Subject: Radio-controlled hovercraft for low tracking shots

Hello,

We build camera vehicles to order, for one film crew at a time, and expect to make five of these a year. Crews want shots that run low over ice, snow, water, asphalt and lawn, often in one take, where no wheeled dolly can follow. We need a radio-controlled hovercraft that carries a film camera on a remote pan, roll and tilt head. One person drives it and a second aims the camera, from up to 100 m away.

The camera weighs up to 5 kg, with its centre of mass 60 mm above its base. It can be 100 mm wide, and reach 150 mm ahead of that centre and 100 mm behind it. It fixes with 3/8-16 UNC screws to our 38 mm Arca-Swiss pattern plates. Cameras differ from crew to crew, so the operator must be able to balance each one. We need at least 150° of pan and 15° of roll each way, and tilt of 25° down and 50° up, all at 60°/s.

With the camera on, it should reach 50 km/h and track for eight minutes on a charge. The camera's centre should ride no more than 450 mm above the ground, with all hard parts at least 30 mm clear of it. To fit our van, the craft may be 1,400 mm long and 850 mm wide, and weigh 12 kg without the camera.

If the radio link is lost, it must stop unaided, within 35 m from full speed on dry asphalt. If it stops on water, it must float with the camera until we fetch it. Anyone beside it must be able to stop all its blades from a place out of their reach, without the camera dropping.

We are a three-person model-making workshop. Moulds and dies are out of the question at this number. Skirts wear on asphalt, so we must be able to change one with hand tools.

Regards

# The design

### What the craft must hold up

I measure y aft from the lift fan's axis and z up from the ground when hovering. The camera weighs 49 N. I budget 9 kg for the empty craft; the pieces come to an estimated 10.4 kg, so it hovers at about 150 N. The hard cases are full thrust with the camera rolled, a stopped craft afloat, and a lost radio link at 13.9 m/s.

### A load that sits behind the middle

Fan, camera and propeller stand in line, which puts the loaded centre of mass at y 290.

| Choice | Taken | Rejected, and why |
|---|---|---|
| Cushion | Three chambers | One chamber: its centre of area is near y 205, so 150 N × 85 mm = 13 N m pushes the stern down |
| Camera's place | y 252 | Balancing one chamber by moving the camera takes 150 × 85 / 49 = 260 mm, which puts it over the intake |
| Thrust | Separate propeller | Lift air blown astern: 0.07 m³/s × 1.2 × 26 m/s = 2 N, against 23 N of drag |
| Head drives | Servo with 4:1 belt | Servo direct: 1.6 N m continuous, against 5.3 needed |
| Buoyancy | Sealed foam cells | One hollow hull: a single hole floods it |
| Hull shape | Flat sheets and cores | Moulded shell: needs a mould |

Two inflated cloth trunks, one across and one along the keel, divide the cushion. The bow chamber runs at 90 Pa and the two main ones at 315 Pa: 0.16 m² × 90 + 0.43 m² × 315 = 150 N, centred near y 289. A chamber that sinks leaks less and gains pressure, which levels the craft.

The bag skirt runs at 400 Pa and stands 58.5 mm outside the deck. Round the weak bow chamber, a web in each gore holds its shape. Hull bottom and skids are 46.5 and 38.5 mm clear of the ground.

### Fan, propeller and rudders

A 241 mm rotor turns in a 250 mm duct, hung with its motor from two square tubes. It gives an estimated 480 Pa, where hovering takes 400.

The 229 mm propeller gives an estimated 32 N standing. It runs just under 4 mm from the side walls of a tapered housing. Two 70 × 235 mm rudders stand in its stream. At 32 N / 0.041 m² = 780 Pa, each sees 13 N; at mid-chord, 27 mm behind its stock, that is 0.35 N m. The servo gives 1 N m continuously for the pair.

### A top-heavy head

The camera's centre lies 80 mm above the tilt axis and 177 mm above the roll axis. Full thrust adds 32 / 15.4 = 2.1 m/s².

| Axis | Needed | Continuous / peak |
|---|---|---|
| Pan | about 1 N m from thrust on a leaning camera | 4 / 8 N m |
| Roll | 3.0 camera + 0.5 head + 1.8 thrust, about 5.3 N m | 6 / 11 N m |
| Tilt | 49 N × 0.08 m × sin 60° = 3.4, or 3.8 N m with thrust | 6 / 11 N m |

All three axes share one servo type and a 16:64 tooth belt drive. Roll's belt pulls 5.3 / 0.0306 = 173 N, so the turntable that carries its servo is 5 mm sheet. Each pinion has an outer bearing, which spares the servo's spline.

Pan turns on two 6804 bearings and roll on two 6901. Tilt has one 6901 in each cheek. Only the port stub's shoulder locates the cradle; the starboard one stops 0.25 mm short of its bearing, which takes up tolerances until the bond sets.

The riser under the camera's clamp slides 10 mm each way along a slot in the tray, and two screws from below lock it. Were it fixed, a camera whose mass lies 10 mm to one side would add 49 × 0.01 = 0.5 N m to roll's 5.3, of the 6 it has.

There are no brakes. Rubber stops end roll and tilt, and hand plungers lock both level for loading, carrying and switching off. Four rubber mounts isolate the head, with two snubbers for jolts.

### Power, leads and water

The 22.2 V supply joins a 2.3 Ah pack with two 4 Ah packs in series: 6.3 Ah. A separate 7.4 V pack feeds head and steering, so the stop button cuts fan and propeller while the camera stays held. Two receivers serve the two operators. On signal loss the driver's receiver cuts thrust and lift together, and the lift controller brakes the rotor.

The two 4 Ah packs and the 7.4 V pack sit in dry outer bays with gasketed hatches, and leads enter through foam grommets. The 2.3 Ah pack lies on the port deck. Spray could set it alight there, so it has a bay of its own: two plywood frames under a gasketed lid, with a vent in the aft wall, in the lee, for the gas of a failing cell. With the lid off, its leads lift out of their grommet. The middle bays drain. A twelve-way slip ring in the pan spindle saves the head's leads from twisting 170° each way. A printed arm holds its stem still.

### Made without moulds

| Pieces | Material | Process | What it asks of the shape |
|---|---|---|---|
| Deck, rim, bottom, box, pack bay, housing panels, rudder blades | plywood | routed, painted | flat layers, rounded inside corners |
| Hull cores | foam | routed | through cells, 11 mm corners |
| Skirt and trunks | coated nylon fabric | laser, sewn | panels that curve one way |
| Bridge blocks, motor post, braces | spruce | sawn or routed, drilled | plain blocks, dowelled |
| Yokes, arms, platform | aluminium 6061-T6 | laser, drilled | flat plates |
| Duct, turntable, shelf | aluminium 5052-H32 | laser, rolled or bent | even wall, bend reliefs |
| Pedestal, cheeks, tray | aluminium 6061-T6 | milled | few set-ups |
| Spindle, roll shaft, stubs | aluminium 7075-T6 | turned, keyways milled | stepped rounds |
| Skids | HDPE | routed | countersunk, replaceable |
| Slip ring's arm | PA12 | printed from powder | hub, ramp and fork in one |

Motors, rotors, servos, belts, pulleys, bearings, encoders, packs, radios and the camera clamp are bought.

### Order of building, and service

1. Glue rim, hard points, cores and duct under the deck, and close with the bottom.
2. Clamp on the sewn skirt, then fit skids, lift unit, motor post with its propeller, housing walls, rudders and roof.
3. Glue on the box and the 2.3 Ah pack's bay, and wire them.
4. Build the head on the bench. Each belt is looped over its pinion before the bearing plate closes it.
5. Lower the head onto its mounts, then fit packs and hatches.

The skirt comes off with 104 screws: 40 from above and 64 from below.

### Check against the brief

The model still lacks mesh guards, a new thrust unit, brakes for roll and tilt, a stop button to port, and a way to balance the camera in height. All five hold up its release.

| Target | Verdict |
|---|---|
| Five a year, no moulds or dies | Met |
| 5 kg camera of the given size | Met; a body 120 wide, 170 ahead and 120 behind clears every pose, and so does one 100 wide that is shifted 10 sideways |
| 3/8-16 screws, 38 mm plate, balancing | Screws and plate met; balancing met fore and aft, by 25 mm each way, and sideways, by 10 mm each way, but missed in height, so the camera stays top-heavy. Height would take a new head, so I ask the buyer whether the servos may carry it |
| Pan 150°, roll 15°, tilt 25° down and 50° up | Met: 170°, 20°, 30° and 60° |
| 60°/s | 75°/s by design; to be tested |
| 50 km/h | Missed until the thrust unit is sized anew, and then to be tested; drag is an estimated 23 N, and thrust falls from 32 N with speed, so there is little or no margin. Lift air adds 0.07 × 1.2 × 13.9 = 1.2 N of drag and guards cost thrust, so thrust motor and propeller must be sized anew, and the roll drive and rudder servo checked against the greater thrust |
| Eight minutes' tracking | To be tested; 6.3 Ah × 0.8 / 30 A = 10 minutes |
| Two operators, 100 m | Two receivers; range to be tested |
| Ice, snow, water, asphalt and lawn | Not shown: the 23 N is air drag alone. Wave drag on water, and the lift air that escapes through grass and snow, have to be worked out for the new thrust unit and the fan, then tested on each surface |
| Camera's centre below 450 mm | Met: 405 mm |
| Hard parts 30 mm clear | Met: 38.5 mm at the skids |
| 1,400 × 850 mm | Met: 1,235 × 737 mm |
| 12 kg | 10.4 kg estimated, without the mesh, brakes, second stop button and new thrust unit, which must fit in the 1.6 kg left; to be weighed. At 12 kg the bag needs 400 × 17 / 15.4 = 442 Pa of the fan's estimated 480, before the mesh takes its share, so hovering has to be tested at that weight |
| Stop in 35 m on asphalt | To be tested; 13.9² / (2 × 0.35 × 9.81) = 28 m once the skids bear, which leaves only half a second at full speed for the receiver's failsafe to act, the fan to run down and the craft to settle; so lift is cut with thrust, not after it, the failsafe is set to its shortest delay, and the rotor is braked by its controller |
| Float with the camera | Met on paper: 25 litres for 15.4 kg |
| Stop control, camera held | Met from starboard: the button is in the box's starboard wall, about 240 mm ahead of the propeller. Missed from port, where it lies 368.5 + 241 = 610 mm in from the skirt's edge, past the moving head; a second button, within reach from port, must join the stop loop. How long the blades coast after the cut has to be tested |
| Skirt changed with hand tools | Met |

These weak spots remain:

- Fan and propeller have no mesh guards, so people must keep clear. Mesh must close the intake, the hull's air outlets and the housing, both at its mouth and between the propeller and the deck's stern edge; the lift it costs has to be tested.
- The 2.3 Ah pack's balance plug lies outside its bay, on the open deck, and is live from every cell. Spray can bridge its contacts, so it must be sealed with self-fusing tape before each run, and bared only for charging.
- On ice, with friction of 0.1, the emergency stop takes about 98 m from full speed. The driver's transmitter therefore needs a thrust limit for ice, which isn't provided yet, set for 25 km/h: with half a second to settle, that takes 0.5 × 6.9 + 6.9² / (2 × 0.1 × 9.81) = 28 m, to be tested.
- Afloat, the craft draws about 37 mm (15.4 litres over 0.42 m² of foam cells) and the stopped rotor stands in the water. It must be fetched, not restarted.
- A bought propeller makes a poor fan: 400 Pa × 0.07 m³/s = 28 W of air for some 490 W of supply.
- If the head loses power unlocked, the camera falls to its rubber stops. Roll and tilt need spring-applied brakes that hold it while the skids slow the craft at 0.35 × 9.81 = 3.4 m/s²: 3.5 + 1.8 × 3.4 / 2.1 = 6.4 N m in roll, and 3.4 + 5 × 3.4 × 0.08 × cos 60° = 4.1 N m in tilt. Their weight, and their current through the slip ring, have to be worked out.

design.py (build123d, millimetres) builds the pieces and their assembly, and ends with product, the parts list, where each made piece names the folder of its shop programs. Its other words: bodies: what moves as one, the first standing still; joins: how the copies of a body hold; joints: a tree, each at 0 in the pose drawn; stops: copies that meet at the end of a range; loops: pins that close a linkage; couples: gears, screws, belts and cables; cables: drawn only; order: each copy with the way it comes from, and how far; show: about six seconds of the product at work; along: threaded on before the wire is fixed; carries: the load of its use; yearly: how many are made in a year; spec: the ratings, loads, sizes and flows of such a product; drives: what moves each axis; tools: tool points with their payload. Part 1 of 5:

FILE: design.py
"""A radio-controlled hovercraft that carries a film camera on a pan, roll and tilt head.

+x is port, +y is aft, and the origin lies on the floor under the lift fan. The craft is drawn hovering.
"""

import math
from collections import namedtuple

from build123d import *


# ---- Holes. Every screw that goes into metal is set with medium thread locker, except the riser's two slide screws, which are tightened anew for each camera.
M25_CLEAR, M3_CLEAR, M4_CLEAR, M5_CLEAR, M6_CLEAR = 2.9, 3.4, 4.5, 5.5, 6.6
M3_SINK, M4_SINK, M6_SINK = 6.8, 9.0, 13.5  # ISO 10642 heads
PITCH = {2.5: 0.45, 3: 0.5, 4: 0.7, 5: 0.8, 6: 1.0, 8: 1.0}  # M8 is fine
PILOT, INSERT_PILOT, INSERT_DEPTH = 2.1, 6, 12
DOWEL_D, DOWEL_L, DOWEL_LOW, DOWEL_AIR = 6, 25, 10, 1  # DOWEL_LOW of it lies in the flat board
LEAD_IN = 0.3

# ---- Deck
DECK_Z, DECK_T = 110, 2
NOSE_R, SIDE_END, STERN_Y, QUARTER_ANGLE = 310, 572, 690, 35
RIM_W, RIM_T = 16, 15
UNDER_DECK = DECK_Z - DECK_T
RIM_Z = UNDER_DECK - RIM_T
QUARTER_L = (STERN_Y - SIDE_END) / math.sin(math.radians(QUARTER_ANGLE))
STERN_X = NOSE_R - QUARTER_L * math.cos(math.radians(QUARTER_ANGLE))

# ---- Hull: foam walls round sealed cells, between two skins
# The plywood is exterior birch, the foam closed-cell PVC, and the glue epoxy. The hull and deck displace 25 litres.
HULL_INSET, CORE_T, CORE_WALL, CELL_R = 18, 60, 8, 11
RIB_X, RIB_Y = 70, (425, 524, 588)
PASSAGE = 120  # the gap between the cores, which feeds the bag on each side
SKIN_T, RAIL_W, RAIL_T = 1.5, 14, 6  # the rail lies inside the hull, and takes the screws of hems and skids
CORE_Z = UNDER_DECK - CORE_T
BOTTOM_Z = CORE_Z - SKIN_T
SKID_L, SKID_W, SKID_T, SKID_RAMP, SKID_PAD = 100, 16, 8, 18, 68  # their soles hover 38 above the ground
SKID_HOLES, SKID_SINK, SKID_WEAR = (-24, -8, 8, 24), 10, 2  # the screws' heads lie this deep in the sole
POINT_L, POINT_T, POINT_Y = 44, 12, (-178, 163)  # hard points under the bridge
POINT_HOLES, POINT_DOWEL_X = 12, 45
BEAM_W, BEAM_T = 296, 9  # hard point under the post and the housing

CLOTH_T, BAG_OUT, SEAM_GAP = 0.5, 12, 0.05  # BAG_OUT: the bag's centre outside the deck's edge
BAG_R = RIM_Z / 2
TUCK_ANGLE, TUCK_R = 20, 10  # where the bag rises to its inner hem
DRAIN_D, DRAIN_UP, DRAINS = 10, 12, [-64, 64]  # water leaves the bag at the stern
WEB_START, WEB_RUN = 4, 30  # a web in each gore keeps the bag from dropping round the bow chamber
SKIRT_TAB, SKIRT_TAB_OUT = (9, 1, 32), 38  # red webbing in the port quarter's seam
GORES = 14
GORE_ANGLE = 180 / (GORES + 1)
GORE_HALF = NOSE_R * math.tan(math.radians(GORE_ANGLE / 2))
OUTER_HEM, INNER_HEM, HEM_EDGE = RIM_W / 2, 131, 5.5  # screw lines inside the deck's edge, and the cloth beyond the inner one
OUTER_STRIP_W, OUTER_STRIP_T, INNER_STRIP_W, INNER_STRIP_T, STRIP_GAP = 7, 3, 8, 1.5, 1
# from, to, the mitre at each end, screws of the outer hem, screws of the inner hem
GORE = (-GORE_HALF, GORE_HALF, GORE_ANGLE / 2, GORE_ANGLE / 2, [0], [0])
SIDE = (-GORE_HALF, SIDE_END, GORE_ANGLE / 2, (90 - QUARTER_ANGLE) / 2, [28 + 69 * k for k in range(8)], [56 + 62 * k for k in range(8)])
QUARTER = (0, QUARTER_L, (90 - QUARTER_ANGLE) / 2, QUARTER_ANGLE / 2, [58, 110, 162], [92, 142])
STERN = (-STERN_X, STERN_X, QUARTER_ANGLE / 2, QUARTER_ANGLE / 2, [-96, -32, 32, 96], [-78, -30, 30, 78])
SKIDS = [(0, -110), *[(side * (NOSE_R - INNER_HEM - RAIL_W), RIB_Y[0] + CORE_WALL / 2) for side in (1, -1)]]  # each under a foam wall

# ---- Cushion: two inflated cloth trunks divide it into a bow chamber and two main chambers
# The loaded craft weighs 150 N, and its centre of mass lies at y = 290. The fan holds bag and trunks at 400 Pa. An outlet meters each
# main chamber to 315 Pa, and two small holes the bow chamber to 90 Pa, which puts the centre of pressure under the centre of mass.
# A chamber that sinks leaks less, and its pressure rises: that holds the craft level in pitch and in roll.
TRUNK_Z, FOLD_R = 1.5, 1
TRUNK_DRAIN, DRAIN_IN = 5, 34  # DRAIN_IN: from the ends of the hems
FORE_HEM, AFT_HEM, KEEL_HEM = -26, 48, 21  # screw lines
# radius, then the slope, screw line and screws of each side
CROSS_TRUNK = (20, (90, FORE_HEM, [-125, -75, -25, 25, 75, 125]), (55, AFT_HEM, [-130, -80, -30, 30, 80, 130]))
KEEL_TRUNK = (15, *[(90, side * KEEL_HEM, [105 + 66 * k for k in range(7)]) for side in (-1, 1)])
FEED_D, TRUNK_FEEDS = 14, [(-70, 10), (0, 10), (70, 10), (0, 80), (0, 105)]
BOW_FEED_D, BOW_FEED = 18, (50, -75)

# ---- Lift unit: 480 Pa at 13,900 rpm; hovering takes 400 Pa and 0.07 m3/s
DUCT_R, DUCT_T, DUCT_H, DUCT_SEAM = 125, 0.8, 45, 0.4
WELL_R = DUCT_R + DUCT_T + 0.1
TUBE, TUBE_WALL, TUBE_X, TUBE_Y = 10, 1, 15, (-198, 180)
TUBE_SLEEVE_D, TUBE_SLEEVE_HOLE = 5, 5.2  # each screw clamps the lower wall through a sleeve
TUBE_SCREW_Y = (POINT_Y[0] - POINT_HOLES, POINT_Y[1] + POINT_HOLES)
LIFT_PLATE_W, LIFT_PLATE_L, LIFT_PLATE_HOLE_Y, PLATE_T = 42, 68, 27, 3
BLOCK_W, BLOCK_H, GROOVE_W = 152, 40, 41
FRONT_BLOCK_Y, FRONT_BLOCK_L, FRONT_GROOVE = -178, 25, 10.3
REAR_BLOCK_L, REAR_GROOVE = 50, 14
# bell, length, stator, stack, shaft, stud, seat, hole cross
LIFT_MOTOR = (37.3, 30, 31, 15, 5, 16, 14, 19)
THRUST_MOTOR = (42.5, 50, 35, 30, 6, 20, 18, 25)
MOTOR_BASE_T = 4
# diameter, pitch, hub diameter, hub length, bore
FAN = (241, 127, 16, 8, 5)
PROPELLER = (229, 178, 20, 10, 6)
FAN_ANGLE, PROPELLER_ANGLE = 35, 75

# ---- Equipment box
BOX_W, BOX_L, BOX_Y, BOX_LAYER, BOX_WALL, LID_T = 424, 250, 180, 18, 7, 4
BAY_X, BOX_RIB, BOSS_R, HATCH_X, HATCH_GAP, HATCH_INSET = 108, 16, 9, 160, 0.5, 10
ROUTER_R = 3.5
BOX_MID = BOX_Y + BOX_L / 2
LID_Z = DECK_Z + 2 * BOX_LAYER
BOX_TOP = LID_Z + LID_T
HATCH_GRIP, HATCH_GRIP_AT = (22, 26, 8), (-164, 322)
HATCH_SCREW_Y = (BOX_Y + HATCH_INSET, BOX_Y + BOX_L - HATCH_INSET)
# The two outer bays are dry: their hatches have gaskets, and their leads pass through foam grommets. The bays between them drain
GASKET_W, GASKET_T, HATCH_RISE = 3, 3, 2  # the inserts stand proud, and stop each hatch with its gasket squeezed by a third
NOTCH_DEPTH, NOTCH_L, GROMMET_T, GROMMET_SLIT = 15, 22, 5, 0.4
WEEP_X, WEEP_W, WEEP_H = 195, 12, 1.5  # in the lee of the back wall, they vent the packs
FRONT_WALL, BACK_WALL, SIDE_WALL, RIB_AT = BOX_Y + BOX_WALL / 2, BOX_Y + BOX_L - BOX_WALL / 2, (BOX_W - BOX_WALL) / 2, 345
PACK_PLUG_AT, POLE_X, POWER_GROMMET_W = (140, 375), 5.5, 24
LOOM_Z, LOOM_Y, LOOM_W = 137, 240, 64  # the board's leads run at this level, and leave its bay side by side
LEAD_D, LEAD_GROMMET_W, HEAD_PACK_WAY, FRONT_WAY, BACK_WAY = 2.4, 14, 199, -135, -130
POWER_WAY, POWER_WAY_W, DRAIN_WAY, SWITCH_WAY = 90, 28, -90, -70
MAIN_PITCH, LIFT_LEAD_D = 7, 4  # of the main switch's leads
STOP_BUTTON_Y, STOP_BUTTON_Z, STOP_BUTTON_WAY, STOP_PLATE, STOP_PLATE_HOLE = 405, 127, 24, (36, 2 * BOX_LAYER, 2), 16.2  # in the starboard wall, away from fan and propeller
# Ways under each frame's walls, as x, y, size in x, size in y, height
STOP_BUTTON_NOTCH = (-SIDE_WALL, STOP_BUTTON_Y, NOTCH_L, STOP_BUTTON_WAY)
LOWER_NOTCHES = [*[(side * BAY_X, PACK_PLUG_AT[1], NOTCH_L, POWER_GROMMET_W, NOTCH_DEPTH) for side in (1, -1)], (*STOP_BUTTON_NOTCH, BOX_LAYER),
                 *[(side * WEEP_X, BACK_WALL, WEEP_W, NOTCH_L, WEEP_H) for side in (1, -1)],
                 *[(x, y, width, NOTCH_L, NOTCH_DEPTH) for x, y, width in ((POWER_WAY, FRONT_WALL, POWER_WAY_W), (POWER_WAY, BACK_WALL, POWER_GROMMET_W),
                                                                           (DRAIN_WAY, FRONT_WALL, 14), (DRAIN_WAY, BACK_WALL, 14))],
                 *[(x, RIB_AT, width, 2 * BOX_RIB, NOTCH_DEPTH) for x, width in ((POWER_WAY, POWER_WAY_W), (SWITCH_WAY, 14))]]
UPPER_NOTCHES = [(*notch, NOTCH_DEPTH) for notch in (STOP_BUTTON_NOTCH, (-BAY_X, LOOM_Y, NOTCH_L, LOOM_W), (POWER_WAY, RIB_AT, 14, 2 * BOX_RIB),
                                                     (BAY_X, HEAD_PACK_WAY, NOTCH_L, LEAD_GROMMET_W), (-BAY_X, STOP_BUTTON_Y, NOTCH_L, LEAD_GROMMET_W),
                                                     (FRONT_WAY, FRONT_WALL, LEAD_GROMMET_W, NOTCH_L), (BACK_WAY, BACK_WALL, LEAD_GROMMET_W, NOTCH_L))]
PAN_WELL, COAMING_W, COAMING_H = (0, 274, 90, 116), 4, 12  # x, y, size in x, size in y; the coaming keeps the lid's water out
SWITCH_AT, SWITCH_HOLE, SWITCH_RECESS, SWITCH_PANEL = (SWITCH_WAY, 385), (19.2, 13), (27, 21), 2  # its clips take a panel of 0.8 to 3

# ---- Thrust housing: the propeller gives 32 N at 17,000 rpm, against 23 N of air drag at 50 km/h
HOUSE_Y, HOUSE_L, HOUSE_H, MOUTH_W, OUTLET_W = 545, 270, 270, 290, 230
FRAME_T, FRAME_W, DOWEL_PAD, FRAME_R = 12, 8, (20, 21), 3  # each panel is a frame between two skins
PANEL_T = FRAME_T + 2 * SKIN_T
WALL_H = HOUSE_H - PANEL_T
TAPER = math.atan((MOUTH_W - OUTLET_W) / 2 / HOUSE_L)
WALL_X = (MOUTH_W + OUTLET_W) / 4 - PANEL_T / 2 / math.cos(TAPER)
WALL_Y = HOUSE_Y + HOUSE_L / 2
WALL_DOWELS = [-110, 2, 123]  # along the wall from its middle
BAR_L, LOWER_BAR_T, BAR_SCREW_DEPTH = 25, 4, 17
BAR_Y = HOUSE_Y + HOUSE_L - BAR_L
ROOF_Z = DECK_Z + WALL_H
POST_W, POST_L, POST_H, POST_Y, POST_DOWEL_Y = 45, 80, 145, 511, (544, 576)
BRACE_W, BRACE_T, BRACE_RISE, BRACE_Y = 30, 22, 52, 560
BRACE_L = BRACE_RISE * math.sqrt(2)
THRUST_Z = DECK_Z + WALL_H / 2
THRUST_PLATE_W, THRUST_PLATE_DROP = 44, 58
THRUST_PLATE_HOLES = [(x, y) for x in (-11, 11) for y in (-30, -50)]

# ---- Steering
RUDDER_X, RUDDER_Y = 32, BAR_Y + BAR_L / 2
STOCK_D, STOCK_FLAT, STOCK_FOOT, STOCK_ENDS = 8, 1.5, 7, (9, 17)  # STOCK_FLAT from the axis, STOCK_ENDS left round
STOCK_Z = DECK_Z - STOCK_FOOT
STOCK_L = HOUSE_H + STOCK_FOOT
BUSH_OD, BUSH_HOLE, BUSH_L, BUSH_FLANGE, BUSH_T = 10.05, 10, 7.5, 15, 1  # sold over size for an H7 hole
BLADE_AHEAD, BLADE_CHORD, BLADE_T, BLADE_Z, BLADE_H = 8, 70, 3, 128, 235
BLADE_SCREWS = [20, BLADE_H / 2, BLADE_H - 20]
CRANK, TILLER_T, TILLER_BOSS, TILLER_TIP = 18, 12, 9, 4.5
TILLER_Z = DECK_Z + BUSH_T
LINK_T, LINK_W, LINK_PIN, LINK_EYE, LINK_PLAY, LINK_SLOT = 2.5, 11, 4, 4.03, 0.25, (1, 9.5)
STEER_Y = 764
TONGUE_W, TONGUE_T, TONGUE_END, TONGUE_SCREW_X, TONGUE_PAD = 34, 4, 7, 10, (62, 30)
TONGUE_SCREW_Y = (STERN_Y - OUTER_HEM, RUDDER_Y)

# ---- Standard servo, 40 x 20, with a 25-tooth spline; z = 0 is the underside of its ears
SERVO_L, SERVO_W, SERVO_UP, SERVO_DOWN, SERVO_MID = 40.4, 20, 10, 26.7, -10.1
EARS_L, EAR_T, EAR_HOLE, SERVO_PLAY = 54.5, 2.5, 4.4, 0.75  # the play tensions the belt
SERVO_HOLES = [(SERVO_MID + x, y) for x in (-24.75, 24.75) for y in (-5, 5)]
COLLAR_D, COLLAR_Z, SPLINE_D, SPLINE_Z, SPLINE_TEETH = 13, 11.6, 5.9, 15.4, 25
SERVO_LEAD_Z, WINDOW_R = -14.7, 2.6

# ---- Belt drives: GT3 3M, 4 to 1, with 6.1 teeth of the pinion in mesh
BELT_PITCH, BELT_W, PAN_BELT_W, BELT_TEETH, BELT_BACK, BELT_LAND = 3, 15, 9, 85, 0.8, 0.38
PINION_TEETH, WHEEL_TEETH, CENTRES = 16, 64, 63.3
PINION_Z, PINION_PLAY, PINION_FLANGE, PINION_FLANGE_T, WHEEL_RIM, WHEEL_BOSS = COLLAR_Z + 0.5, 1.4, 18, 1.2, 1, 1
WHEEL_W, PAN_WHEEL_W = BELT_W + 2 * WHEEL_RIM, PAN_BELT_W + 2 * WHEEL_RIM
SERVO_DROP, PAN_SERVO_DROP = (PINION_Z + PINION_FLANGE_T + (width + PINION_PLAY) / 2 for width in (BELT_W, PAN_BELT_W))  # from the belt's middle to the ears
KEY, KEY_DEPTH, KEY_L, PAN_KEY_L, PULLEY_SCREW_L = 4, 2.5, 16, 10, 12  # DIN 6885 A, under the pulley's set screw
# Each pinion runs between its servo and a bearing of its own, which is centred on the journal before its plate is screwed down.
JOURNAL_L, JOURNAL_BORE, JOURNAL_DEPTH, JOURNAL_GAP = 13, 6, 7, 0.6
STEADY_T, STEADY_END, STEADY_W = 4, 4.25, 22
BELT_SIDE_HOLE = SERVO_HOLES[2]  # the belt passes over this one
STEADY_HOLES = [hole for hole in SERVO_HOLES if hole != BELT_SIDE_HOLE]
STANDOFF_L, PAN_STANDOFF_L, GUARD_STANDOFF_L, STANDOFF_STUD = 25, 23, 21, 6

# ---- Bearings: sealed, stainless
# The shafts slide in by hand, and are bonded with retaining compound while a weight on the inner ring preloads the pair.
Bearing = namedtuple("Bearing", "bore outside width ring lip")  # ring: over the inner ring; lip: inside the outer ring
PINION_BEARING, BEARING, PAN_BEARING = Bearing(8, 16, 5, 10.6, 13.6), Bearing(12, 24, 6, 15.8, 20.5), Bearing(20, 32, 7, 23.8, 28.5)  # 688, 6901, 6804
SHOULDER_D, PAN_SHOULDER_D, LIP_W, SLEEVE_L, PAN_SLEEVE_L = 15, 23.5, 2, 20, 15
SEAT_D, PAN_SEAT_D = (bearing.outside - 0.01 for bearing in (BEARING, PAN_BEARING))  # M7
BEARING_SPAN, PAN_SPAN = 2 * BEARING.width + SLEEVE_L, 2 * PAN_BEARING.width + PAN_SLEEVE_L
Circlip = namedtuple("Circlip", "groove slot thickness lug width gap eye")
CLIP, PAN_CLIP = Circlip(11.5, 1.1, 1, 3.3, 1.8, 3.3, 1.7), Circlip(19, 1.3, 1.2, 4, 2.6, 3.6, 2)  # DIN 471, 12 and 20 mm
RING_D, RING_SLOT, RING_T, RING_LAND = 25.2, 1.3, 1.2, 3  # DIN 472, 24 mm
TIGHT, GLUE_PLAY, SLIP = 0.02, 0.02, 0.1  # a hole is under size for a press fit; the play of a bonded and of a slip fit
Sensor = namedtuple("Sensor", "bore rotor magnet case ear")
SENSOR, PAN_SENSOR, SENSOR_T, SENSOR_EAR_T = Sensor(BEARING.bore, 17, 21, 26, 16), Sensor(PAN_BEARING.bore, 25, 29, 33, 19.5), 6, 2

# ---- Parking locks: index plungers hold roll and tilt level while the head is loaded, carried or switched off
LOCK_D, LOCK_THREAD, LOCK_AF, LOCK_HEX, LOCK_KNOB, LOCK_KNOB_H, LOCK_PIN, LOCK_TRAVEL = 8, 15, 10, 5, 18, 17, 4, 4
LOCK_NUT, LOCK_SPACER_D = (13, 4), 11
ROLL_LOCK, TILT_LOCK, LOCK_GAP = (0, -24), (0, -19), 1

# ---- Platform
PAN_Y, PLATFORM_W, PLATFORM_L = 252, 196, 200
CORNER_PAD, CORNER_PAD_AT = (46, 78, 1), (-74, -42)
DAMPER_D, DAMPER_H, DAMPER_PLATE, DAMPER_X, DAMPER_Y = 15, 15, 1.5, 60, RIB_AT - PAN_Y
BEARER_W, BEARER_T, BEARER_OUT = 24, 4, 3
DAMPERS = [(x, y) for y in (-DAMPER_Y, DAMPER_Y) for x in (-DAMPER_X, DAMPER_X)]
PLATFORM_Z = BOX_TOP + DAMPER_H + BEARER_T
# Between each pair of dampers a snubber stands clear of the bearer, and catches it after 1 mm of lift or 2 mm of sway
SNUBBER_D, SNUBBER_L, SNUBBER_HOLE, SNUBBER_WASHER, SNUBBER_NOTCH = 8, 20, 12, 16, 22
HOUSING_D, HOUSING_FLANGE_D, HOUSING_BOLT_R = 45, 76, 32
HOUSING_L = PAN_SPAN + LIP_W
PAN_BELT_Z = PLATFORM_Z - STANDOFF_L - PAN_SERVO_DROP

# ---- Pan link
SPINDLE_FLANGE_D, FLANGE_T, SPINDLE_NECK, SPINDLE_PILOT = 48, 4, 4, 18
SPINDLE_L = HOUSING_L + SENSOR_T + WHEEL_BOSS + PAN_WHEEL_W
SLIP_RING, SLIP_RING_STEM, SLIP_RING_Z = (12.5, 20), (7, 7), 130  # bonded in the spindle
SPINDLE_BORE = SLIP_RING[0] + SLIP
# The slip ring's case turns with the spindle. A torque arm holds its stem still, so that the leads take none of the brushes' drag
STEM_FLAT, STEM_FLAT_L, STEM_PLAY = 2.5, 6, 0.3  # STEM_FLAT from the axis; epoxy fills the play
TORQUE_ARM_Z, TORQUE_ARM_W, TORQUE_ARM_T, TORQUE_ARM_SLIT = 115, 11, 3, 3.6  # the leads go in sideways through the slit
TORQUE_RAMP, TORQUE_RISE = (44, 54), 5  # beyond the belt it rises over the pinion's steady
FORK_GAP, FORK_FLOAT, FORK_TIP = 6.8, 2, 3.5  # the gap clears a standoff's corners, and the fork slides along and across it
TABLE_R, TABLE_T, TABLE_BEND_R = 45, 5, 6.5
TAIL_X, TAIL_RISE, TAIL_ROOT, TAIL_RELIEF, TAIL_BLEND = (-99, -25), 11, 38, 2.5, 10  # two tabs carry the roll servo and its belt's pull
TABLE_Z = PLATFORM_Z + SPINDLE_NECK + FLANGE_T
ROLL_Z, TILT_Z = 228, 325
PEDESTAL_W, PEDESTAL_BACK, PEDESTAL_SLOT = 40, 14.5, (10, 18)
PEDESTAL_L = BEARING_SPAN + LIP_W + RING_LAND
PEDESTAL_H = ROLL_Z - TABLE_Z - TABLE_T
PEDESTAL_BOLTS = [(x, y) for x in (-15, 15) for y in (-10, 10)]
ROLL_RANGE, TILT_RANGE = 20, (-30, 60)
ROLL_PAD, ROLL_PAD_X, ROLL_PAD_RIM = (44, 9, 5), 36, 2  # the rear yoke lands on these at the ends of its range

# ---- Roll link; heights are from the roll axis
YOKE_W, YOKE_TOP, YOKE_BOTTOM, YOKE_R, YOKE_GAP = 208, 80, -31, 85, 48
THROAT_W, THROAT_BOTTOM, THROAT_R = 144, 32, 14
YOKE_HOLES = [(84, 64, 16, 22), (80, 27, 17, 17), (56, -3, 19, 19), (31, -16, 13, 13)]  # x, height, width, length
ROLL_FLANGE_D, ROLL_BOLT_R = 30, 11.5
YOKE_FACE = YOKE_GAP / 2 + PLATE_T
ROLL_BELT_Y, ROLL_BELT_DIP = 46, 5 * 360 / WHEEL_TEETH  # the servo lies low, under the camera's tail
ROLL_PINION = (-CENTRES * math.cos(math.radians(ROLL_BELT_DIP)), -CENTRES * math.sin(math.radians(ROLL_BELT_DIP)))
ROLL_COLLAR_L = ROLL_BELT_Y - WHEEL_W / 2 - WHEEL_BOSS - YOKE_FACE
TAIL_Y = ROLL_BELT_Y + SERVO_DROP - EAR_T  # the tabs' aft face
CHEEK_X, CHEEK_T, CHEEK_DROP = 95, 8, 87
CHEEK_SCREWS, CHEEK_PIN = (54, 74), 64
SHELF_T, SHELF_X, SHELF_TOP, SHELF_FOOT, SHELF_BACK, SHELF_BEND_R = 2, (-55, 48), 38, 16, 5, 2
SHELF_SCREWS = [(-40, 22), (34, 22)]
TAB_FRONT, TAB_TOP, TAB_RELIEF = -19, 68, 3
VIEW_X, VIEW_SCREW_Y, VIEW_D, VIEW_RISE, VIEW_SCREW_D, VIEW_SCREW_HOLE = -34, -14, 38, 25, 6.35, 6.8  # the driver's camera, on a 1/4-20 UNC screw
GYRO, GYRO_SOCKET, GYRO_SOCKET_Z = (58, 16, 36), (6, 3, 9), -8
GYRO_SOCKETS = {name: 8 * k - 24 for k, name in enumerate(["view camera", "head signals", "tilt sensor", "roll sensor", "roll servo", "tilt servo", "head supply"])}  # on its back
GUARD_DROP, GUARD_WINDOW, GUARD_WINDOW_Z = 77, 17, -42
GUARD_SCREWS = [(x, y) for y in (-52, -72) for x in (-18.5, 18.5)]
TILT_BELT_X = CHEEK_X - EAR_T + SERVO_DROP
COLLAR_L = TILT_BELT_X - WHEEL_W / 2 - WHEEL_BOSS - CHEEK_X - BEARING.width
# The tray's two rubber feet land on a block between the yokes at the ends of the tilt range
STOP_X, STOP_T, STOP_FOOT, STOP_STEP, STOP_SCREWS, STOP_WINDOW = -63, 12, 9, 29, (14, 24), (-4, 32, 22)
BUMPER_D, BUMPER_SOLE, BUMPER_H, BUMPER_PLATE, BUMPER_STUD, BUMPER_L, BUMPER_Y = 15, 12.6, 10, 1.5, 4, 10, (-36, 52)

# ---- Tilt link; heights are from the tilt axis
ARM_T, ARM_W, ARM_X, ARM_GAP, LOBE_R, NECK_R = 2, 32, 70, 18, 23, 5
ARM_TIP, ARM_MIDDLE = (111, 48), 33
ARM_SPACERS = [(-111, 48), (-57, 37), (57, 37), (111, 48)]
SPACER_D, HUB_D, HUB_BOLT_R = 12, 30, 11.3
TRAY_L, TRAY_T, TRAY_Z, TRAY_SCREW_Y, TRAY_WINDOW, TRAY_WINDOW_X, TRAY_R = 40, 6, -13, 13, (30, 22), 40, 8
TRAY_TOP = TRAY_Z + TRAY_T / 2
# The camera's plate slides 25 mm each way in an Arca-Swiss clamp, to balance it
# A body 120 wide that reaches 170 ahead of the axis and 120 behind it clears the head in every pose, and one 140 behind up to 5 degrees of roll.
RISER, CLAMP_SCREWS = (24, TRAY_L, 10), [(0, -12), (0, 12)]
SLIDE, SLIDE_SCREWS = 10, [(-6, 0), (6, 0)]  # the riser slides this far each way along the tray's slot, which a body 100 wide allows
CLAMP, CLAMP_BASE, CLAMP_KNOB = (50, 50, 15), 10, (16, 14)
CAMERA_PLATE, DOVETAIL_H, CAMERA_SCREW_Y = (38, 100, 10), 3, (-15, 15)  # with two captive 3/8-16 UNC screws
CAMERA_SCREW_D, CAMERA_SCREW_L = 9.5, 6
CAMERA_RISE = 80  # of a 5 kg camera's centre of mass
END_PLAY, TILT_FLOAT = 0.05, 0.25  # behind a circlip; the port stub's shoulder locates the cradle, and the starboard one's stands off its bearing
TILT_LOCK_X = ARM_X + 2 * ARM_T + ARM_GAP + LOCK_GAP + LOCK_THREAD  # under the plunger's hexagon
LOCK_SPACER_L = TILT_LOCK_X - CHEEK_X - CHEEK_T

# ---- Packs and radio gear: size, then the middle of the underside
LIFT_PACK, LIFT_PACK_AT, PACK_LAMP_D, PACK_LAMP_AT = (44, 138, 28), (243, 302), 8, (-55, 12)
# The lift pack's own bay on the port deck: two frames under a lid. Its leads lift out of the upper frame, and the lower one has a vent in the lee
PACK_BOX, PACK_BAY, PACK_BOX_AT, PACK_BOX_SCREWS = (64, 192), (50, 156), (245, 308), [(23, -87), (-23, 87)]
PACK_LID_SCREWS = [(PACK_BOX_AT[0] + x, PACK_BOX_AT[1] + y) for x, y in PACK_BOX_SCREWS]
PACK_WAY, PACK_WAY_W, PACK_WAY_DROP, PACK_WEEP = 3, 32, 10, -19  # PACK_WAY and PACK_WEEP from the frames' middle, PACK_WAY_DROP under their top
BALANCE_PLUG, BALANCE_PLUG_AT = (18, 8, 5), (238, 440)
THRUST_PACK, THRUST_PACK_AT = (46, 138, 22), (180, 270)
STRAP_W, STRAP_T, STRAP_Y, STRAP_LOOP = 15, 1, 57, (34, 11)  # a finger in its loop peels the pack off its pad
HEAD_PACK, HEAD_PACK_AT = (34, 105, 15), (133, 305)
PAD = (25, 90, 2)
LIFT_ESC, LIFT_ESC_X, LIFT_ESC_Z = (26, 11, 56), 4, 130
PHASE_PLUG, PHASE_PLUG_Y = (13, 22, 7), 56  # on the port tube's side
THRUST_ESC, THRUST_ESC_Y, THRUST_ESC_Z = (18, 35, 76), 530, 136
MAIN_SWITCH, MAIN_SWITCH_Y = (28, 60, 16), 262
PLUG, ARMING_PLUG_AT = (22, 32, 10), (290, 476)  # between two screws of the skirt's outer hem, which must come out upward
SMALL_PLUG, SMALL_PLUG_Y = (12, 22, 7), 221
LEAD_CLIP, LEAD_CLIP_X, LEAD_CLIP_Y = (14, 12, 5), -44, (600, 675)  # they hold the rudder's lead down under the propeller
FUSE, FUSES_AT = (34, 12, 10), [(228, 160), (40, 460)]
RECEIVER, RECEIVERS_AT = (22, 32, 12), [(-138, 342), (-138, 306)]
SENDER, SENDER_AT, AERIAL_L, AERIAL_LEAN = (32, 26, 26), (-262, 218), 58, 10
BOARD_W, BOARD_L, BOARD_T, BOARD_AT = 40, 84, 1.6, (-134, 244)
BOARD_HOLES = [(x, y) for x in (-16, 16) for y in (-38, 38)]
BOARD_PAD_T, BOARD_PAD_RIM, BOARD_SPACER = 4, 8, 3
BOARD_Z = DECK_Z + BOARD_PAD_T + BOARD_SPACER
SOCKETS = {"pack": (10, -27), "switch": (10, -16), "head supply": (10, -5), "head signals": (10, 5), "pan sensor": (10, 13), "pan servo": (10, 21), "camera receiver": (10, 29),
           "lift": (0, -37), "sender": (-10, -29), "drive receiver": (-10, 21), "rudder servo": (-10, 29), "thrust": (0, 37)}
LOOM = {"pack": (LEAD_D, 2), "switch": (LEAD_D, 2), "head supply": (3.2, 1), "head signals": (2.8, 1), "pan sensor": (2, 1), "pan servo": (LEAD_D, 1)}  # diameter, leads

UP, DOWN, PORT, STARBOARD, AFT, FORE = (0, 0, 1), (0, 0, -1), (1, 0, 0), (-1, 0, 0), (0, 1, 0), (0, -1, 0)
OVER = Rot(X=180)
ON_TOP = (Align.CENTER, Align.CENTER, Align.MIN)
BELOW = (Align.CENTER, Align.CENTER, Align.MAX)


def facing(point, normal, x_dir=None):
    """A place at point whose z is normal."""
    return Location(Plane(origin=point, x_dir=x_dir, z_dir=normal))


def flat(place, point):
    """The x and y of a point that is given in place."""
    return tuple((place * Pos(*point)).position)[:2]


def ring(radius, count, start=0):
    return [(radius * math.cos(math.radians(start + 360 * k / count)), radius * math.sin(math.radians(start + 360 * k / count))) for k in range(count)]


def both_sides(points):
    return [(side * x, *rest) for side in (1, -1) for x, *rest in points]


def blind_thread(d, depth):
    """A tapped blind hole at each current location: its drill goes three pitches further."""
    Cylinder(d / 2, depth, align=BELOW, mode=Mode.SUBTRACT)
    Cylinder((d - PITCH[d]) / 2, depth + 3 * PITCH[d], align=BELOW, mode=Mode.SUBTRACT)


def blind_hole(d, depth):
    Cylinder(d / 2, depth, align=BELOW, mode=Mode.SUBTRACT)


def round_edges(part, radius, z):
    """The circular edges of that radius at height z."""
    return [e for e in part.edges().filter_by(GeomType.CIRCLE) if abs(e.radius - radius) < 0.01 and abs(e.arc_center.Z - z) < 0.01]


def plan(inset):
    """The deck's outline, drawn in by inset."""
    x, stern = NOSE_R - inset, STERN_Y - inset
    shoulder = SIDE_END - inset * math.tan(math.radians(SIDE[3]))
    corner = STERN_X - inset * math.tan(math.radians(STERN[2]))
    with BuildSketch() as outline:
        with BuildLine():
            Polyline((x, 0), (x, shoulder), (corner, stern), (-corner, stern), (-x, shoulder), (-x, 0))
            ThreePointArc((-x, 0), (0, -x), (x, 0))
        make_face()
    return outline.sketch


# A skirt panel's x points outward from the deck's edge, and its y runs along that edge.
GORE_PLACES = [Rot(Z=-GORE_ANGLE * k) * Pos(NOSE_R, 0) for k in range(1, GORES + 1)]
SIDE_PLACE = Pos(NOSE_R, 0)
QUARTER_PLACE = Pos(NOSE_R, SIDE_END) * Rot(Z=90 - QUARTER_ANGLE)
STERN_PLACE = Pos(0, STERN_Y) * Rot(Z=90)
STARBOARD_SIDE_PLACE = Pos(-NOSE_R, 0) * Rot(Z=180)
STARBOARD_QUARTER_PLACE = Pos(-NOSE_R, SIDE_END) * Rot(Z=90 + QUARTER_ANGLE)
# A wall's x runs aft, its y up, and its z to port.
WALL_PLACES = [facing((side * WALL_X, WALL_Y, DECK_Z + WALL_H / 2), (math.cos(TAPER), side * math.sin(TAPER), 0), (-side * math.sin(TAPER), math.cos(TAPER), 0)) for side in (1, -1)]
MOUTH_DOWELS, MIDDLE_DOWELS, BAR_DOWELS = ([flat(wall, (s, 0)) for wall in WALL_PLACES] for s in WALL_DOWELS)
POST_DOWELS = [(0, y) for y in POST_DOWEL_Y] + both_sides([(POST_W / 2 + BRACE_RISE, BRACE_Y)])
BLOCK_DOWELS = both_sides([(POINT_DOWEL_X, POINT_Y[0] + POINT_HOLES), (POINT_DOWEL_X, POINT_Y[1] - POINT_HOLES)])
TUBE_SCREWS = both_sides([(TUBE_X, y) for y in TUBE_SCREW_Y])
TONGUE_SCREWS = [both_sides([(TONGUE_SCREW_X, y)]) for y in TONGUE_SCREW_Y]
SKID_SCREWS = [(x, y + s) for x, y in SKIDS for s in SKID_HOLES]
HATCH_SCREWS = both_sides([(HATCH_X, y) for y in HATCH_SCREW_Y])
FRONT_DAMPERS, REAR_DAMPERS = (both_sides([(DAMPER_X, PAN_Y + y)]) for y in (-DAMPER_Y, DAMPER_Y))
PAN_SERVO_HOLES = [(-x, CENTRES + y) for x, y in SERVO_HOLES]
SNUBBERS = [(0, PAN_Y + y) for y in (-DAMPER_Y, DAMPER_Y)]


def hem_holes(inset):
    """The screws of one of the bag's hems: the port side's, then the starboard side's."""
    panels = [(place, GORE) for place in GORE_PLACES] + [(SIDE_PLACE, SIDE), (QUARTER_PLACE, QUARTER), (STERN_PLACE, STERN)]
    points = [flat(place, (-inset, s)) for place, panel in panels for s in panel[4 if inset == OUTER_HEM else 5]]
    return both_sides([p for p in points if p[0] > 0])


CROSS_TRUNK_PLACE = Rot(Z=90)
BOTTOM_SCREWS = hem_holes(INNER_HEM) + [flat(place, (hem, s)) for place, trunk in ((CROSS_TRUNK_PLACE, CROSS_TRUNK), (Location(), KEEL_TRUNK)) for _, hem, holes in trunk[1:] for s in holes]
# The rail's straight bars, from end to end
RAIL_BARS = [*[((INNER_HEM - NOSE_R, y), (NOSE_R - INNER_HEM, y)) for y in (FORE_HEM, AFT_HEM)], ((0, INNER_HEM - NOSE_R), (0, FORE_HEM)),
             *[((x, AFT_HEM), (x, STERN_Y - INNER_HEM)) for x in (-KEEL_HEM, KEEL_HEM)], *[((x, y - SKID_PAD / 2), (x, y + SKID_PAD / 2)) for x, y in SKIDS[1:]]]


# ======== Hull


def make_deck():
    with BuildPart() as deck:
        extrude(plan(0), DECK_T)
        with Locations((0, 0, DECK_T)):
            Hole(WELL_R)
            with Locations(*hem_holes(OUTER_HEM)):  # flush black screws of the skirt's hem
                CounterSinkHole(M3_CLEAR / 2, M3_SINK / 2, counter_sink_angle=90)
            with Locations(*MOUTH_DOWELS, *MIDDLE_DOWELS, *POST_DOWELS, *BLOCK_DOWELS):
                Hole(DOWEL_D / 2)
            with Locations(*TUBE_SCREWS, *TONGUE_SCREWS[0]):
                Hole(PILOT / 2)
    return deck.part


def make_rim():
    with BuildPart() as rim:
        with BuildSketch():
            add(plan(0))
            add(plan(RIM_W), mode=Mode.SUBTRACT)
            fillet([v for v in vertices() if SIDE_END / 2 < v.Y < STERN_Y - 1 and abs(v.X) < NOSE_R - 1], CELL_R)
        extrude(amount=RIM_T)
        with Locations(*hem_holes(OUTER_HEM)):
            Hole(M3_CLEAR / 2)
        with Locations(*MIDDLE_DOWELS):
            Hole(DOWEL_D / 2)
        with Locations(*TONGUE_SCREWS[0]):
            Hole(PILOT / 2)
    return rim.part


def rail_plan():
    """A ring for the bag's inner hem, with bars for the trunks' hems and for the skids."""
    with BuildSketch() as bays:
        add(plan(INNER_HEM + RAIL_W / 2))
        for (x0, y0), (x1, y1) in RAIL_BARS:
            with Locations(((x0 + x1) / 2, (y0 + y1) / 2)):
                Rectangle(x1 - x0 or RAIL_W, y1 - y0 or RAIL_W, mode=Mode.SUBTRACT)
        fillet(bays.vertices().filter_by(lambda v: v.Y != 0), ROUTER_R)
    with BuildSketch() as rail:
        add(plan(INNER_HEM - RAIL_W / 2))
        add(bays.sketch, mode=Mode.SUBTRACT)
    return rail.sketch


def core(way):
    """The foam walls ahead of the duct (way -1) or aft of it (way 1), drawn underside up."""
    half = (Align.CENTER, Align.MIN if way > 0 else Align.MAX)
    with BuildSketch() as cells:
        add(plan(HULL_INSET + CORE_WALL))
        with Locations((0, way * (PASSAGE / 2 + CORE_WALL))):
            Rectangle(2 * NOSE_R, STERN_Y, align=half, mode=Mode.INTERSECT)
        Circle(WELL_R + CORE_WALL, mode=Mode.SUBTRACT)
        with Locations(*both_sides([(RIB_X + CORE_WALL / 2, RIB_Y[1])])):
            Rectangle(CORE_WALL, NOSE_R + STERN_Y, align=(Align.CENTER, Align.MAX), mode=Mode.SUBTRACT)
        with Locations(*[(0, y) for y in RIB_Y]):
            Rectangle(2 * NOSE_R, CORE_WALL, align=(Align.CENTER, Align.MIN), mode=Mode.SUBTRACT)
        fillet(cells.vertices(), CELL_R)
    with BuildPart() as walls:
        with BuildSketch():
            add(plan(HULL_INSET))
            with Locations((0, way * PASSAGE / 2)):
                Rectangle(2 * NOSE_R, STERN_Y, align=half, mode=Mode.INTERSECT)
            Circle(WELL_R, mode=Mode.SUBTRACT)
            add(cells.sketch, mode=Mode.SUBTRACT)
        extrude(amount=CORE_T)
        extrude(Pos(0, 0, CORE_T - RAIL_T) * rail_plan(), RAIL_T, UP, mode=Mode.SUBTRACT)
    return walls.part


def make_bow_core():
    return core(-1)


def make_main_core():
    return core(1)


def make_hard_point():
    with BuildPart() as point:
        Box(2 * RIB_X, POINT_L, POINT_T, align=ON_TOP)
        with Locations(*both_sides([(TUBE_X, POINT_HOLES)])):
            Hole(PILOT / 2)
        with Locations(*both_sides([(POINT_DOWEL_X, -POINT_HOLES)])):
            Hole(DOWEL_D / 2)
    return point.part


def make_stern_beam():
    with BuildPart() as beam:
        with Locations((0, RIB_Y[2])):
            Box(BEAM_W, RIB_Y[2] - RIB_Y[1] - CORE_WALL, BEAM_T, align=(Align.CENTER, Align.MAX, Align.MIN))
        with Locations(*MOUTH_DOWELS, *POST_DOWELS):
            Hole(DOWEL_D / 2)
    return beam.part


def make_bottom():
    with BuildSketch() as outlets:  # the fan blows through these into the two main chambers
        Circle(DUCT_R)
        with Locations((0, AFT_HEM + RAIL_W / 2)):
            Rectangle(2 * DUCT_R, DUCT_R, align=(Align.CENTER, Align.MIN), mode=Mode.INTERSECT)
        Rectangle(2 * KEEL_HEM + RAIL_W, 2 * NOSE_R, mode=Mode.SUBTRACT)
        fillet(outlets.vertices(), ROUTER_R)
    with BuildPart() as bottom:
        extrude(plan(HULL_INSET), SKIN_T)
        extrude(outlets.sketch, SKIN_T, mode=Mode.SUBTRACT)
        with Locations(*TRUNK_FEEDS):
            Hole(FEED_D / 2)
        with Locations(*both_sides([BOW_FEED])):
            Hole(BOW_FEED_D / 2)
        with Locations(*BOTTOM_SCREWS, *SKID_SCREWS):
            Hole(PILOT / 2)
    return bottom.part


def make_rail():
    with BuildPart() as rail:
        extrude(rail_plan(), RAIL_T, UP)
        with Locations(*BOTTOM_SCREWS, *SKID_SCREWS):
            Hole(PILOT / 2)
    return rail.part


def make_skid():
    """Drawn sole up."""
    with BuildPart() as skid:
        with BuildSketch(Plane.YZ):
            Polygon((-SKID_L / 2, 0), (SKID_L / 2, 0), (SKID_L / 2, SKID_T / 4), (SKID_L / 2 - SKID_RAMP, SKID_T), (SKID_RAMP - SKID_L / 2, SKID_T), (-SKID_L / 2, SKID_T / 4), align=None)
        extrude(amount=SKID_W / 2, both=True)
        with Locations(*[(0, y, SKID_T) for y in SKID_HOLES]):
            CounterSinkHole(M3_CLEAR / 2, SKID_SINK / 2, counter_sink_angle=90)
    return skid.part


# ======== Skirt


def rise_to_hem(radius, floor, slope, fold, depth):
    """Cloth that leaves a round, climbs a slope and folds flat under the bottom: the three corners, out from the round's centre and depth inside the outer face."""
    r, fold, a = radius - depth, fold + depth, math.radians(slope)
    hem_z = BOTTOM_Z - CLOTH_T + depth
    rise = (r * math.sin(a), floor + radius - r * math.cos(a))
    knee_z = hem_z - fold * (1 - math.cos(a))
    knee = (rise[0] + (knee_z - rise[1]) / math.tan(a), knee_z)
    return [rise, knee, (knee[0] + fold * math.sin(a), hem_z)]


def bag_line(depth):
    """Corners of the bag's section, depth inside its outer face: outer hem, bulge, rise, tuck, inner hem."""
    r, tuck = BAG_R - depth, [(BAG_OUT - x, z) for x, z in rise_to_hem(BAG_R, 0, TUCK_ANGLE, TUCK_R, depth)]
    return [(-RIM_W, BAG_R + r), (BAG_OUT, BAG_R + r), (BAG_OUT + r, BAG_R), *tuck, (-INNER_HEM - HEM_EDGE, tuck[-1][1])]


def mirrored(panel):
    start, end, first, last, *hems = panel
    return (-end, -start, last, first, *[[-s for s in holes] for holes in hems])


def skirt_panel(panel, drains=()):
    start, end, first, last, outer_holes, inner_holes = panel
    outer, inner = bag_line(0), bag_line(CLOTH_T)
    with BuildPart() as cloth:
        with BuildSketch(Plane.XZ):
            with BuildLine():
                for p in (outer, inner):
                    Line(p[0], p[1])
                    ThreePointArc(p[1], p[2], p[3])
                    rise = Line(p[3], p[4])
                    TangentArc(p[4], p[5], tangent=rise % 1)
                    Line(p[5], p[6])
                Line(outer[0], inner[0])
                Line(outer[-1], inner[-1])
            make_face()
        extrude(amount=STERN_Y, both=True)
        for s, way, mitre in ((start + SEAM_GAP, -1, first), (end - SEAM_GAP, 1, last)):
            split(bisect_by=Plane((0, s, 0), z_dir=(math.sin(math.radians(mitre)), -way * math.cos(math.radians(mitre)), 0)))
        with Locations(*[(-OUTER_HEM, s, RIM_Z) for s in outer_holes], *[(-INNER_HEM, s, BOTTOM_Z) for s in inner_holes]):
            Hole(M4_CLEAR / 2, 2 * CLOTH_T)
        for s in drains:
            with Locations(Pos(outer[3][0], s, outer[3][1]) * Rot(Y=TUCK_ANGLE) * Pos(-DRAIN_UP, 0)):
                Hole(DRAIN_D / 2, 2 * CLOTH_T)
    return cloth.part


def make_bow_gore():
    return skirt_panel(GORE)


def make_port_side_panel():
    return skirt_panel(SIDE)


def make_starboard_side_panel():
    return skirt_panel(mirrored(SIDE))


def make_port_quarter_panel():
    return skirt_panel(QUARTER)


def make_starboard_quarter_panel():
    return skirt_panel(mirrored(QUARTER))


def make_stern_panel():
    return skirt_panel(STERN, DRAINS)


def make_bow_web():
    """The round of the bag's section; the air passes inside its free edge."""
    _, crown, bulge, rise, knee, *_ = bag_line(CLOTH_T)
    with BuildPart() as web:
        with BuildSketch():
            with BuildLine():
                ThreePointArc(crown, bulge, rise)
                Polyline(rise, Vector(rise) + (Vector(knee) - Vector(rise)).normalized() * WEB_RUN, (WEB_START, crown[1]), crown)
            make_face()
        extrude(amount=CLOTH_T / 2, both=True)
    return web.part


def trunk_line(trunk, depth):
    """Corners of a trunk's section, depth inside its outer face: hem, fold, slope, the round's lowest point, slope, fold, hem."""
    radius, *sides = trunk
    halves = [[(math.copysign(x, hem), z) for x, z in rise_to_hem(radius, TRUNK_Z, slope, FOLD_R, depth) + [(abs(hem) + HEM_EDGE, BOTTOM_Z - CLOTH_T + depth)]] for slope, hem, _ in sides]
    return [*halves[0][::-1], (0, TRUNK_Z + depth), *halves[1]]


def foot_of(point, slope):
    """Where a slope through point meets the floor."""
    return point[0] - point[1] / math.tan(math.radians(slope))


# A trunk's ends are sewn to sloping cloth. Each is given by that slope's foot and angle, and by the end of the trunk's hems.
BAG_FOOT = foot_of(bag_line(-2 * SEAM_GAP)[3], -TUCK_ANGLE)
HEM_END, FOLD_Z = INNER_HEM + HEM_EDGE + STRIP_GAP, BOTTOM_Z - CLOTH_T - FOLD_R
CROSS_SHORT = 3  # the bow curves in beside the fore hem
CROSS_ENDS = [(way * (NOSE_R + BAG_FOOT), TUCK_ANGLE, way * (NOSE_R - HEM_END - CROSS_SHORT)) for way in (-1, 1)]
KEEL_ENDS = [(foot_of(trunk_line(CROSS_TRUNK, -2 * SEAM_GAP)[5], CROSS_TRUNK[2][0]), CROSS_TRUNK[2][0], AFT_HEM + HEM_EDGE + STRIP_GAP), (STERN_Y + BAG_FOOT, TUCK_ANGLE, STERN_Y - HEM_END)]


def cloth_trunk(trunk, ends):
    """A trough of cloth along y, which the hull's bottom closes: the cloth lies round the form of the air inside it."""
    p = trunk_line(trunk, CLOTH_T)
    with BuildPart() as form:
        with BuildSketch(Plane.XZ):
            with BuildLine():
                ThreePointArc(*p[3:6])
                for side in (p[3::-1], p[5:]):
                    slope = Line(*side[:2])
                    TangentArc(*side[1:3], tangent=slope % 1)
                    Line(*side[2:])
                Polyline(p[0], (0, DECK_Z), p[-1])
            make_face()
        extrude(amount=2 * STERN_Y, both=True)
        for way, (foot, slope, hem_end) in zip((-1, 1), ends):
            split(bisect_by=Plane((0, foot, 0), z_dir=(0, -way * math.sin(math.radians(slope)), -math.cos(math.radians(slope)))))
            with Locations((0, hem_end, FOLD_Z)):
                Box(NOSE_R, NOSE_R, NOSE_R, align=(Align.CENTER, Align.MIN if way > 0 else Align.MAX, Align.MIN), mode=Mode.SUBTRACT)
    with BuildPart() as cloth:
        thicken(form.faces().filter_by(lambda face: face.normal_at().Z < 0.01 and abs(face.normal_at().Y) < 0.01), CLOTH_T)
        with Locations(*[(hem, s, BOTTOM_Z) for _, hem, holes in trunk[1:] for s in holes]):
            Hole(M4_CLEAR / 2, 2 * CLOTH_T)
        with Locations(*[(0, hem_end - way * DRAIN_IN, TRUNK_Z) for way, (_, _, hem_end) in zip((-1, 1), ends)]):
            Hole(TRUNK_DRAIN / 2, 2 * CLOTH_T)
    return cloth.part


def make_cross_trunk():
    return cloth_trunk(CROSS_TRUNK, CROSS_ENDS)


def make_keel_trunk():
    return cloth_trunk(KEEL_TRUNK, KEEL_ENDS)


def make_outer_strip():
    """The port half of the outer hem's clamp; turned over, it is the starboard half."""
    with BuildPart() as strip:
        with BuildSketch():
            add(plan(OUTER_HEM - OUTER_STRIP_W / 2))
            add(plan(OUTER_HEM + OUTER_STRIP_W / 2), mode=Mode.SUBTRACT)
            split(bisect_by=Plane.YZ.offset(STRIP_GAP / 2))
        extrude(amount=OUTER_STRIP_T)
        with Locations(*hem_holes(OUTER_HEM)):
            Hole(3 / 2)  # tapped M3
    return strip.part


def chamber_strip(*hems):
    """A frame that clamps the hems of bag and trunks round one chamber; hems are planes that face into it."""
    edges = []
    for out in (INNER_STRIP_W / 2, -INNER_STRIP_W / 2):
        with BuildSketch() as edge:
            add(plan(INNER_HEM - out))
            for hem in hems:
                split(bisect_by=hem.offset(-out))
            fillet(edge.vertices().filter_by(lambda v: v.Y != 0), 2)
        edges.append(edge.sketch)
    with BuildPart() as strip:
        extrude(edges[0], INNER_STRIP_T, UP)
        extrude(edges[1], INNER_STRIP_T, UP, mode=Mode.SUBTRACT)
        with Locations(*BOTTOM_SCREWS):
            Hole(M3_CLEAR / 2)
    return strip.part


def make_inner_strip():
    """Round the port chamber; turned over, round the starboard one."""
    return chamber_strip(Plane.ZX.offset(AFT_HEM), Plane.YZ.offset(KEEL_HEM))


def make_bow_strip():
    return chamber_strip(Plane.XZ.offset(-FORE_HEM))

# ======== Lift unit


def make_duct():
    with BuildPart() as duct:
        with BuildSketch(Plane.XZ):
            with Locations((DUCT_R, 0)):
                Rectangle(DUCT_T, DUCT_H, align=Align.MIN)
        revolve(axis=Axis.Z, revolution_arc=360 - math.degrees(DUCT_SEAM / DUCT_R))
    return duct.part


def make_bridge_tube():
    with BuildPart() as tube:
        with BuildSketch(Plane.XZ.offset(-TUBE_Y[1])):
            Rectangle(TUBE, TUBE)
            Rectangle(TUBE - 2 * TUBE_WALL, TUBE - 2 * TUBE_WALL, mode=Mode.SUBTRACT)
        extrude(amount=TUBE_Y[1] - TUBE_Y[0])
        with Locations(*[(0, y, TUBE / 2) for y in (*TUBE_SCREW_Y, -LIFT_PLATE_HOLE_Y, LIFT_PLATE_HOLE_Y)]):
            CounterBoreHole(M3_CLEAR / 2, TUBE_SLEEVE_HOLE / 2, TUBE / 2)
    return tube.part


LIFT_PLATE_HOLES = both_sides([(TUBE_X, -LIFT_PLATE_HOLE_Y), (TUBE_X, LIFT_PLATE_HOLE_Y)])
LIFT_MOTOR_HOLES = ring(LIFT_MOTOR[7] / 2, 4, 45)
THRUST_MOTOR_HOLES = ring(THRUST_MOTOR[7] / 2, 4, 45)
SHAFT_RELIEF = 9  # room for the turning end of a motor's shaft


def make_lift_plate():
    with BuildPart() as plate:
        with BuildSketch():
            RectangleRounded(LIFT_PLATE_W, LIFT_PLATE_L, 4)
        extrude(amount=PLATE_T)
        Hole(SHAFT_RELIEF / 2)
        with Locations(*LIFT_MOTOR_HOLES):
            Hole(M3_CLEAR / 2)
        with Locations(*LIFT_PLATE_HOLES):
            Hole(3 / 2)  # tapped M3
    return plate.part


FRONT_BLOCK_MID, REAR_BLOCK_MID = FRONT_BLOCK_Y + FRONT_BLOCK_L / 2, BOX_Y - REAR_BLOCK_L / 2
DOWEL_DEEP, DOWEL_SHALLOW = DOWEL_L - DOWEL_LOW + DOWEL_AIR, DOWEL_LOW + DOWEL_AIR


def bridge_block(middle, length, groove, inserts):
    with BuildPart() as block:
        with Locations((0, middle)):
            Box(BLOCK_W, length, BLOCK_H, align=ON_TOP)
            Box(GROOVE_W, length, groove, align=ON_TOP, mode=Mode.SUBTRACT)
        with Locations(*[facing((x, y, 0), DOWN) for x, y in BLOCK_DOWELS if y * middle > 0]):
            blind_hole(DOWEL_D, DOWEL_DEEP)
        for x, y in inserts:
            with Locations((x, y, BLOCK_H)):
                blind_hole(INSERT_PILOT, INSERT_DEPTH)
    return block.part


def make_front_block():
    return bridge_block(FRONT_BLOCK_MID, FRONT_BLOCK_L, FRONT_GROOVE, [])


def make_rear_block():
    return bridge_block(REAR_BLOCK_MID, REAR_BLOCK_L, REAR_GROOVE, FRONT_DAMPERS + SNUBBERS[:1])


# ======== Equipment box


def box_bays():
    """A bay for packs on each side; between them the pan drive's bay and, behind a rib, the switch's."""
    with BuildSketch() as bays:
        with Locations((0, BOX_MID)):
            Rectangle(BOX_W - 2 * BOX_WALL, BOX_L - 2 * BOX_WALL)
        with Locations(*both_sides([(BAY_X, BOX_MID)])):
            Rectangle(BOX_WALL, BOX_L, mode=Mode.SUBTRACT)
        with Locations((0, RIB_AT)):
            Rectangle(2 * BAY_X, BOX_RIB, mode=Mode.SUBTRACT)
        with Locations(*HATCH_SCREWS):
            Rectangle(2 * BOSS_R, 2 * BOSS_R, mode=Mode.SUBTRACT)
        fillet(bays.vertices(), ROUTER_R)
    return bays.sketch


def box_layer(notches, inserts):
    """Drawn underside up, so that port is -x."""
    with BuildPart() as layer:
        with BuildSketch():
            with Locations((0, BOX_MID)):
                RectangleRounded(BOX_W, BOX_L, 2)
            add(box_bays(), mode=Mode.SUBTRACT)
        extrude(amount=BOX_LAYER)
        for x, y, w, l, height in notches:
            with Locations((-x, y, BOX_LAYER)):
                Box(w, l, height, align=BELOW, mode=Mode.SUBTRACT)
        for x, y in inserts:
            with Locations((-x, y)):
                Hole(INSERT_PILOT / 2)
    return layer.part


def make_lower_box_frame():
    return box_layer(LOWER_NOTCHES, [])


def make_upper_box_frame():
    return box_layer(UPPER_NOTCHES, HATCH_SCREWS + REAR_DAMPERS + SNUBBERS[1:])


def make_hatch_gasket():
    """Round the port bay, inside its screws; turned over, round the starboard one."""
    bay = box_bays().faces().sort_by(Axis.X)[-1]
    with BuildPart() as gasket:
        with BuildSketch():
            offset(bay, GASKET_W)
            add(bay, mode=Mode.SUBTRACT)
        extrude(amount=GASKET_T, dir=UP)
    return gasket.part


def grommet(width, height, ways):
    """Fills a notch. Each way is a place, a diameter and a number of leads, which are pushed in through a slit."""
    with BuildPart() as block:
        with BuildSketch():
            Rectangle(width, NOTCH_DEPTH, align=(Align.CENTER, Align.MIN))
            for x, d, count in ways:
                with Locations((x, height)):
                    SlotOverall(count * d, d, mode=Mode.SUBTRACT) if count > 1 else Circle(d / 2, mode=Mode.SUBTRACT)
                    Rectangle(GROMMET_SLIT, NOTCH_DEPTH, align=(Align.CENTER, Align.MAX), mode=Mode.SUBTRACT)
        extrude(amount=GROMMET_T / 2, both=True)
    return block.part


def make_power_grommet():
    return grommet(POWER_GROMMET_W, PLUG[2] / 2, both_sides([(POLE_X, 5, 1)]))


def make_lift_grommet():
    return grommet(POWER_WAY_W, LIFT_LEAD_D, both_sides([(k * MAIN_PITCH, LIFT_LEAD_D, 1) for k in (0.5, 1.5)]))


def make_lead_grommet():
    return grommet(LEAD_GROMMET_W, LOOM_Z - DECK_Z - BOX_LAYER, [(0, LEAD_D, 2)])


def make_loom_grommet():
    return grommet(LOOM_W, LOOM_Z - DECK_Z - BOX_LAYER, [(BOARD_AT[1] + SOCKETS[name][1] - LOOM_Y, *leads) for name, leads in LOOM.items()])


def make_coaming():
    with BuildPart() as coaming:
        with BuildSketch():
            RectangleRounded(PAN_WELL[2] + 2 * COAMING_W, PAN_WELL[3] + 2 * COAMING_W, CELL_R + COAMING_W)
            RectangleRounded(*PAN_WELL[2:], CELL_R, mode=Mode.SUBTRACT)
        extrude(amount=COAMING_H)
    return coaming.part


def make_stop_plate():
    with BuildPart() as plate:
        Box(*STOP_PLATE, align=ON_TOP)
        with Locations((0, STOP_BUTTON_Z - DECK_Z - BOX_LAYER)):
            Hole(STOP_PLATE_HOLE / 2)
    return plate.part


def make_lid():
    with BuildPart() as lid:
        with BuildSketch():
            with Locations((0, BOX_MID)):
                Rectangle(2 * BAY_X - HATCH_GAP, BOX_L)
            with Locations(PAN_WELL[:2]):
                RectangleRounded(*PAN_WELL[2:], CELL_R, mode=Mode.SUBTRACT)
            with Locations(SWITCH_AT):
                Rectangle(*SWITCH_HOLE, mode=Mode.SUBTRACT)
                with GridLocations(SWITCH_HOLE[0] - 2, SWITCH_HOLE[1] - 2, 2, 2):  # the cutter clears the corners
                    Circle(1.5, mode=Mode.SUBTRACT)
        extrude(amount=LID_T)
        with BuildSketch(Plane.XY.offset(SWITCH_PANEL)), Locations(SWITCH_AT):
            RectangleRounded(*SWITCH_RECESS, 3)
        extrude(amount=LID_T, mode=Mode.SUBTRACT)
        with Locations(*REAR_DAMPERS, SNUBBERS[1]):
            Hole(INSERT_PILOT / 2)
    return lid.part
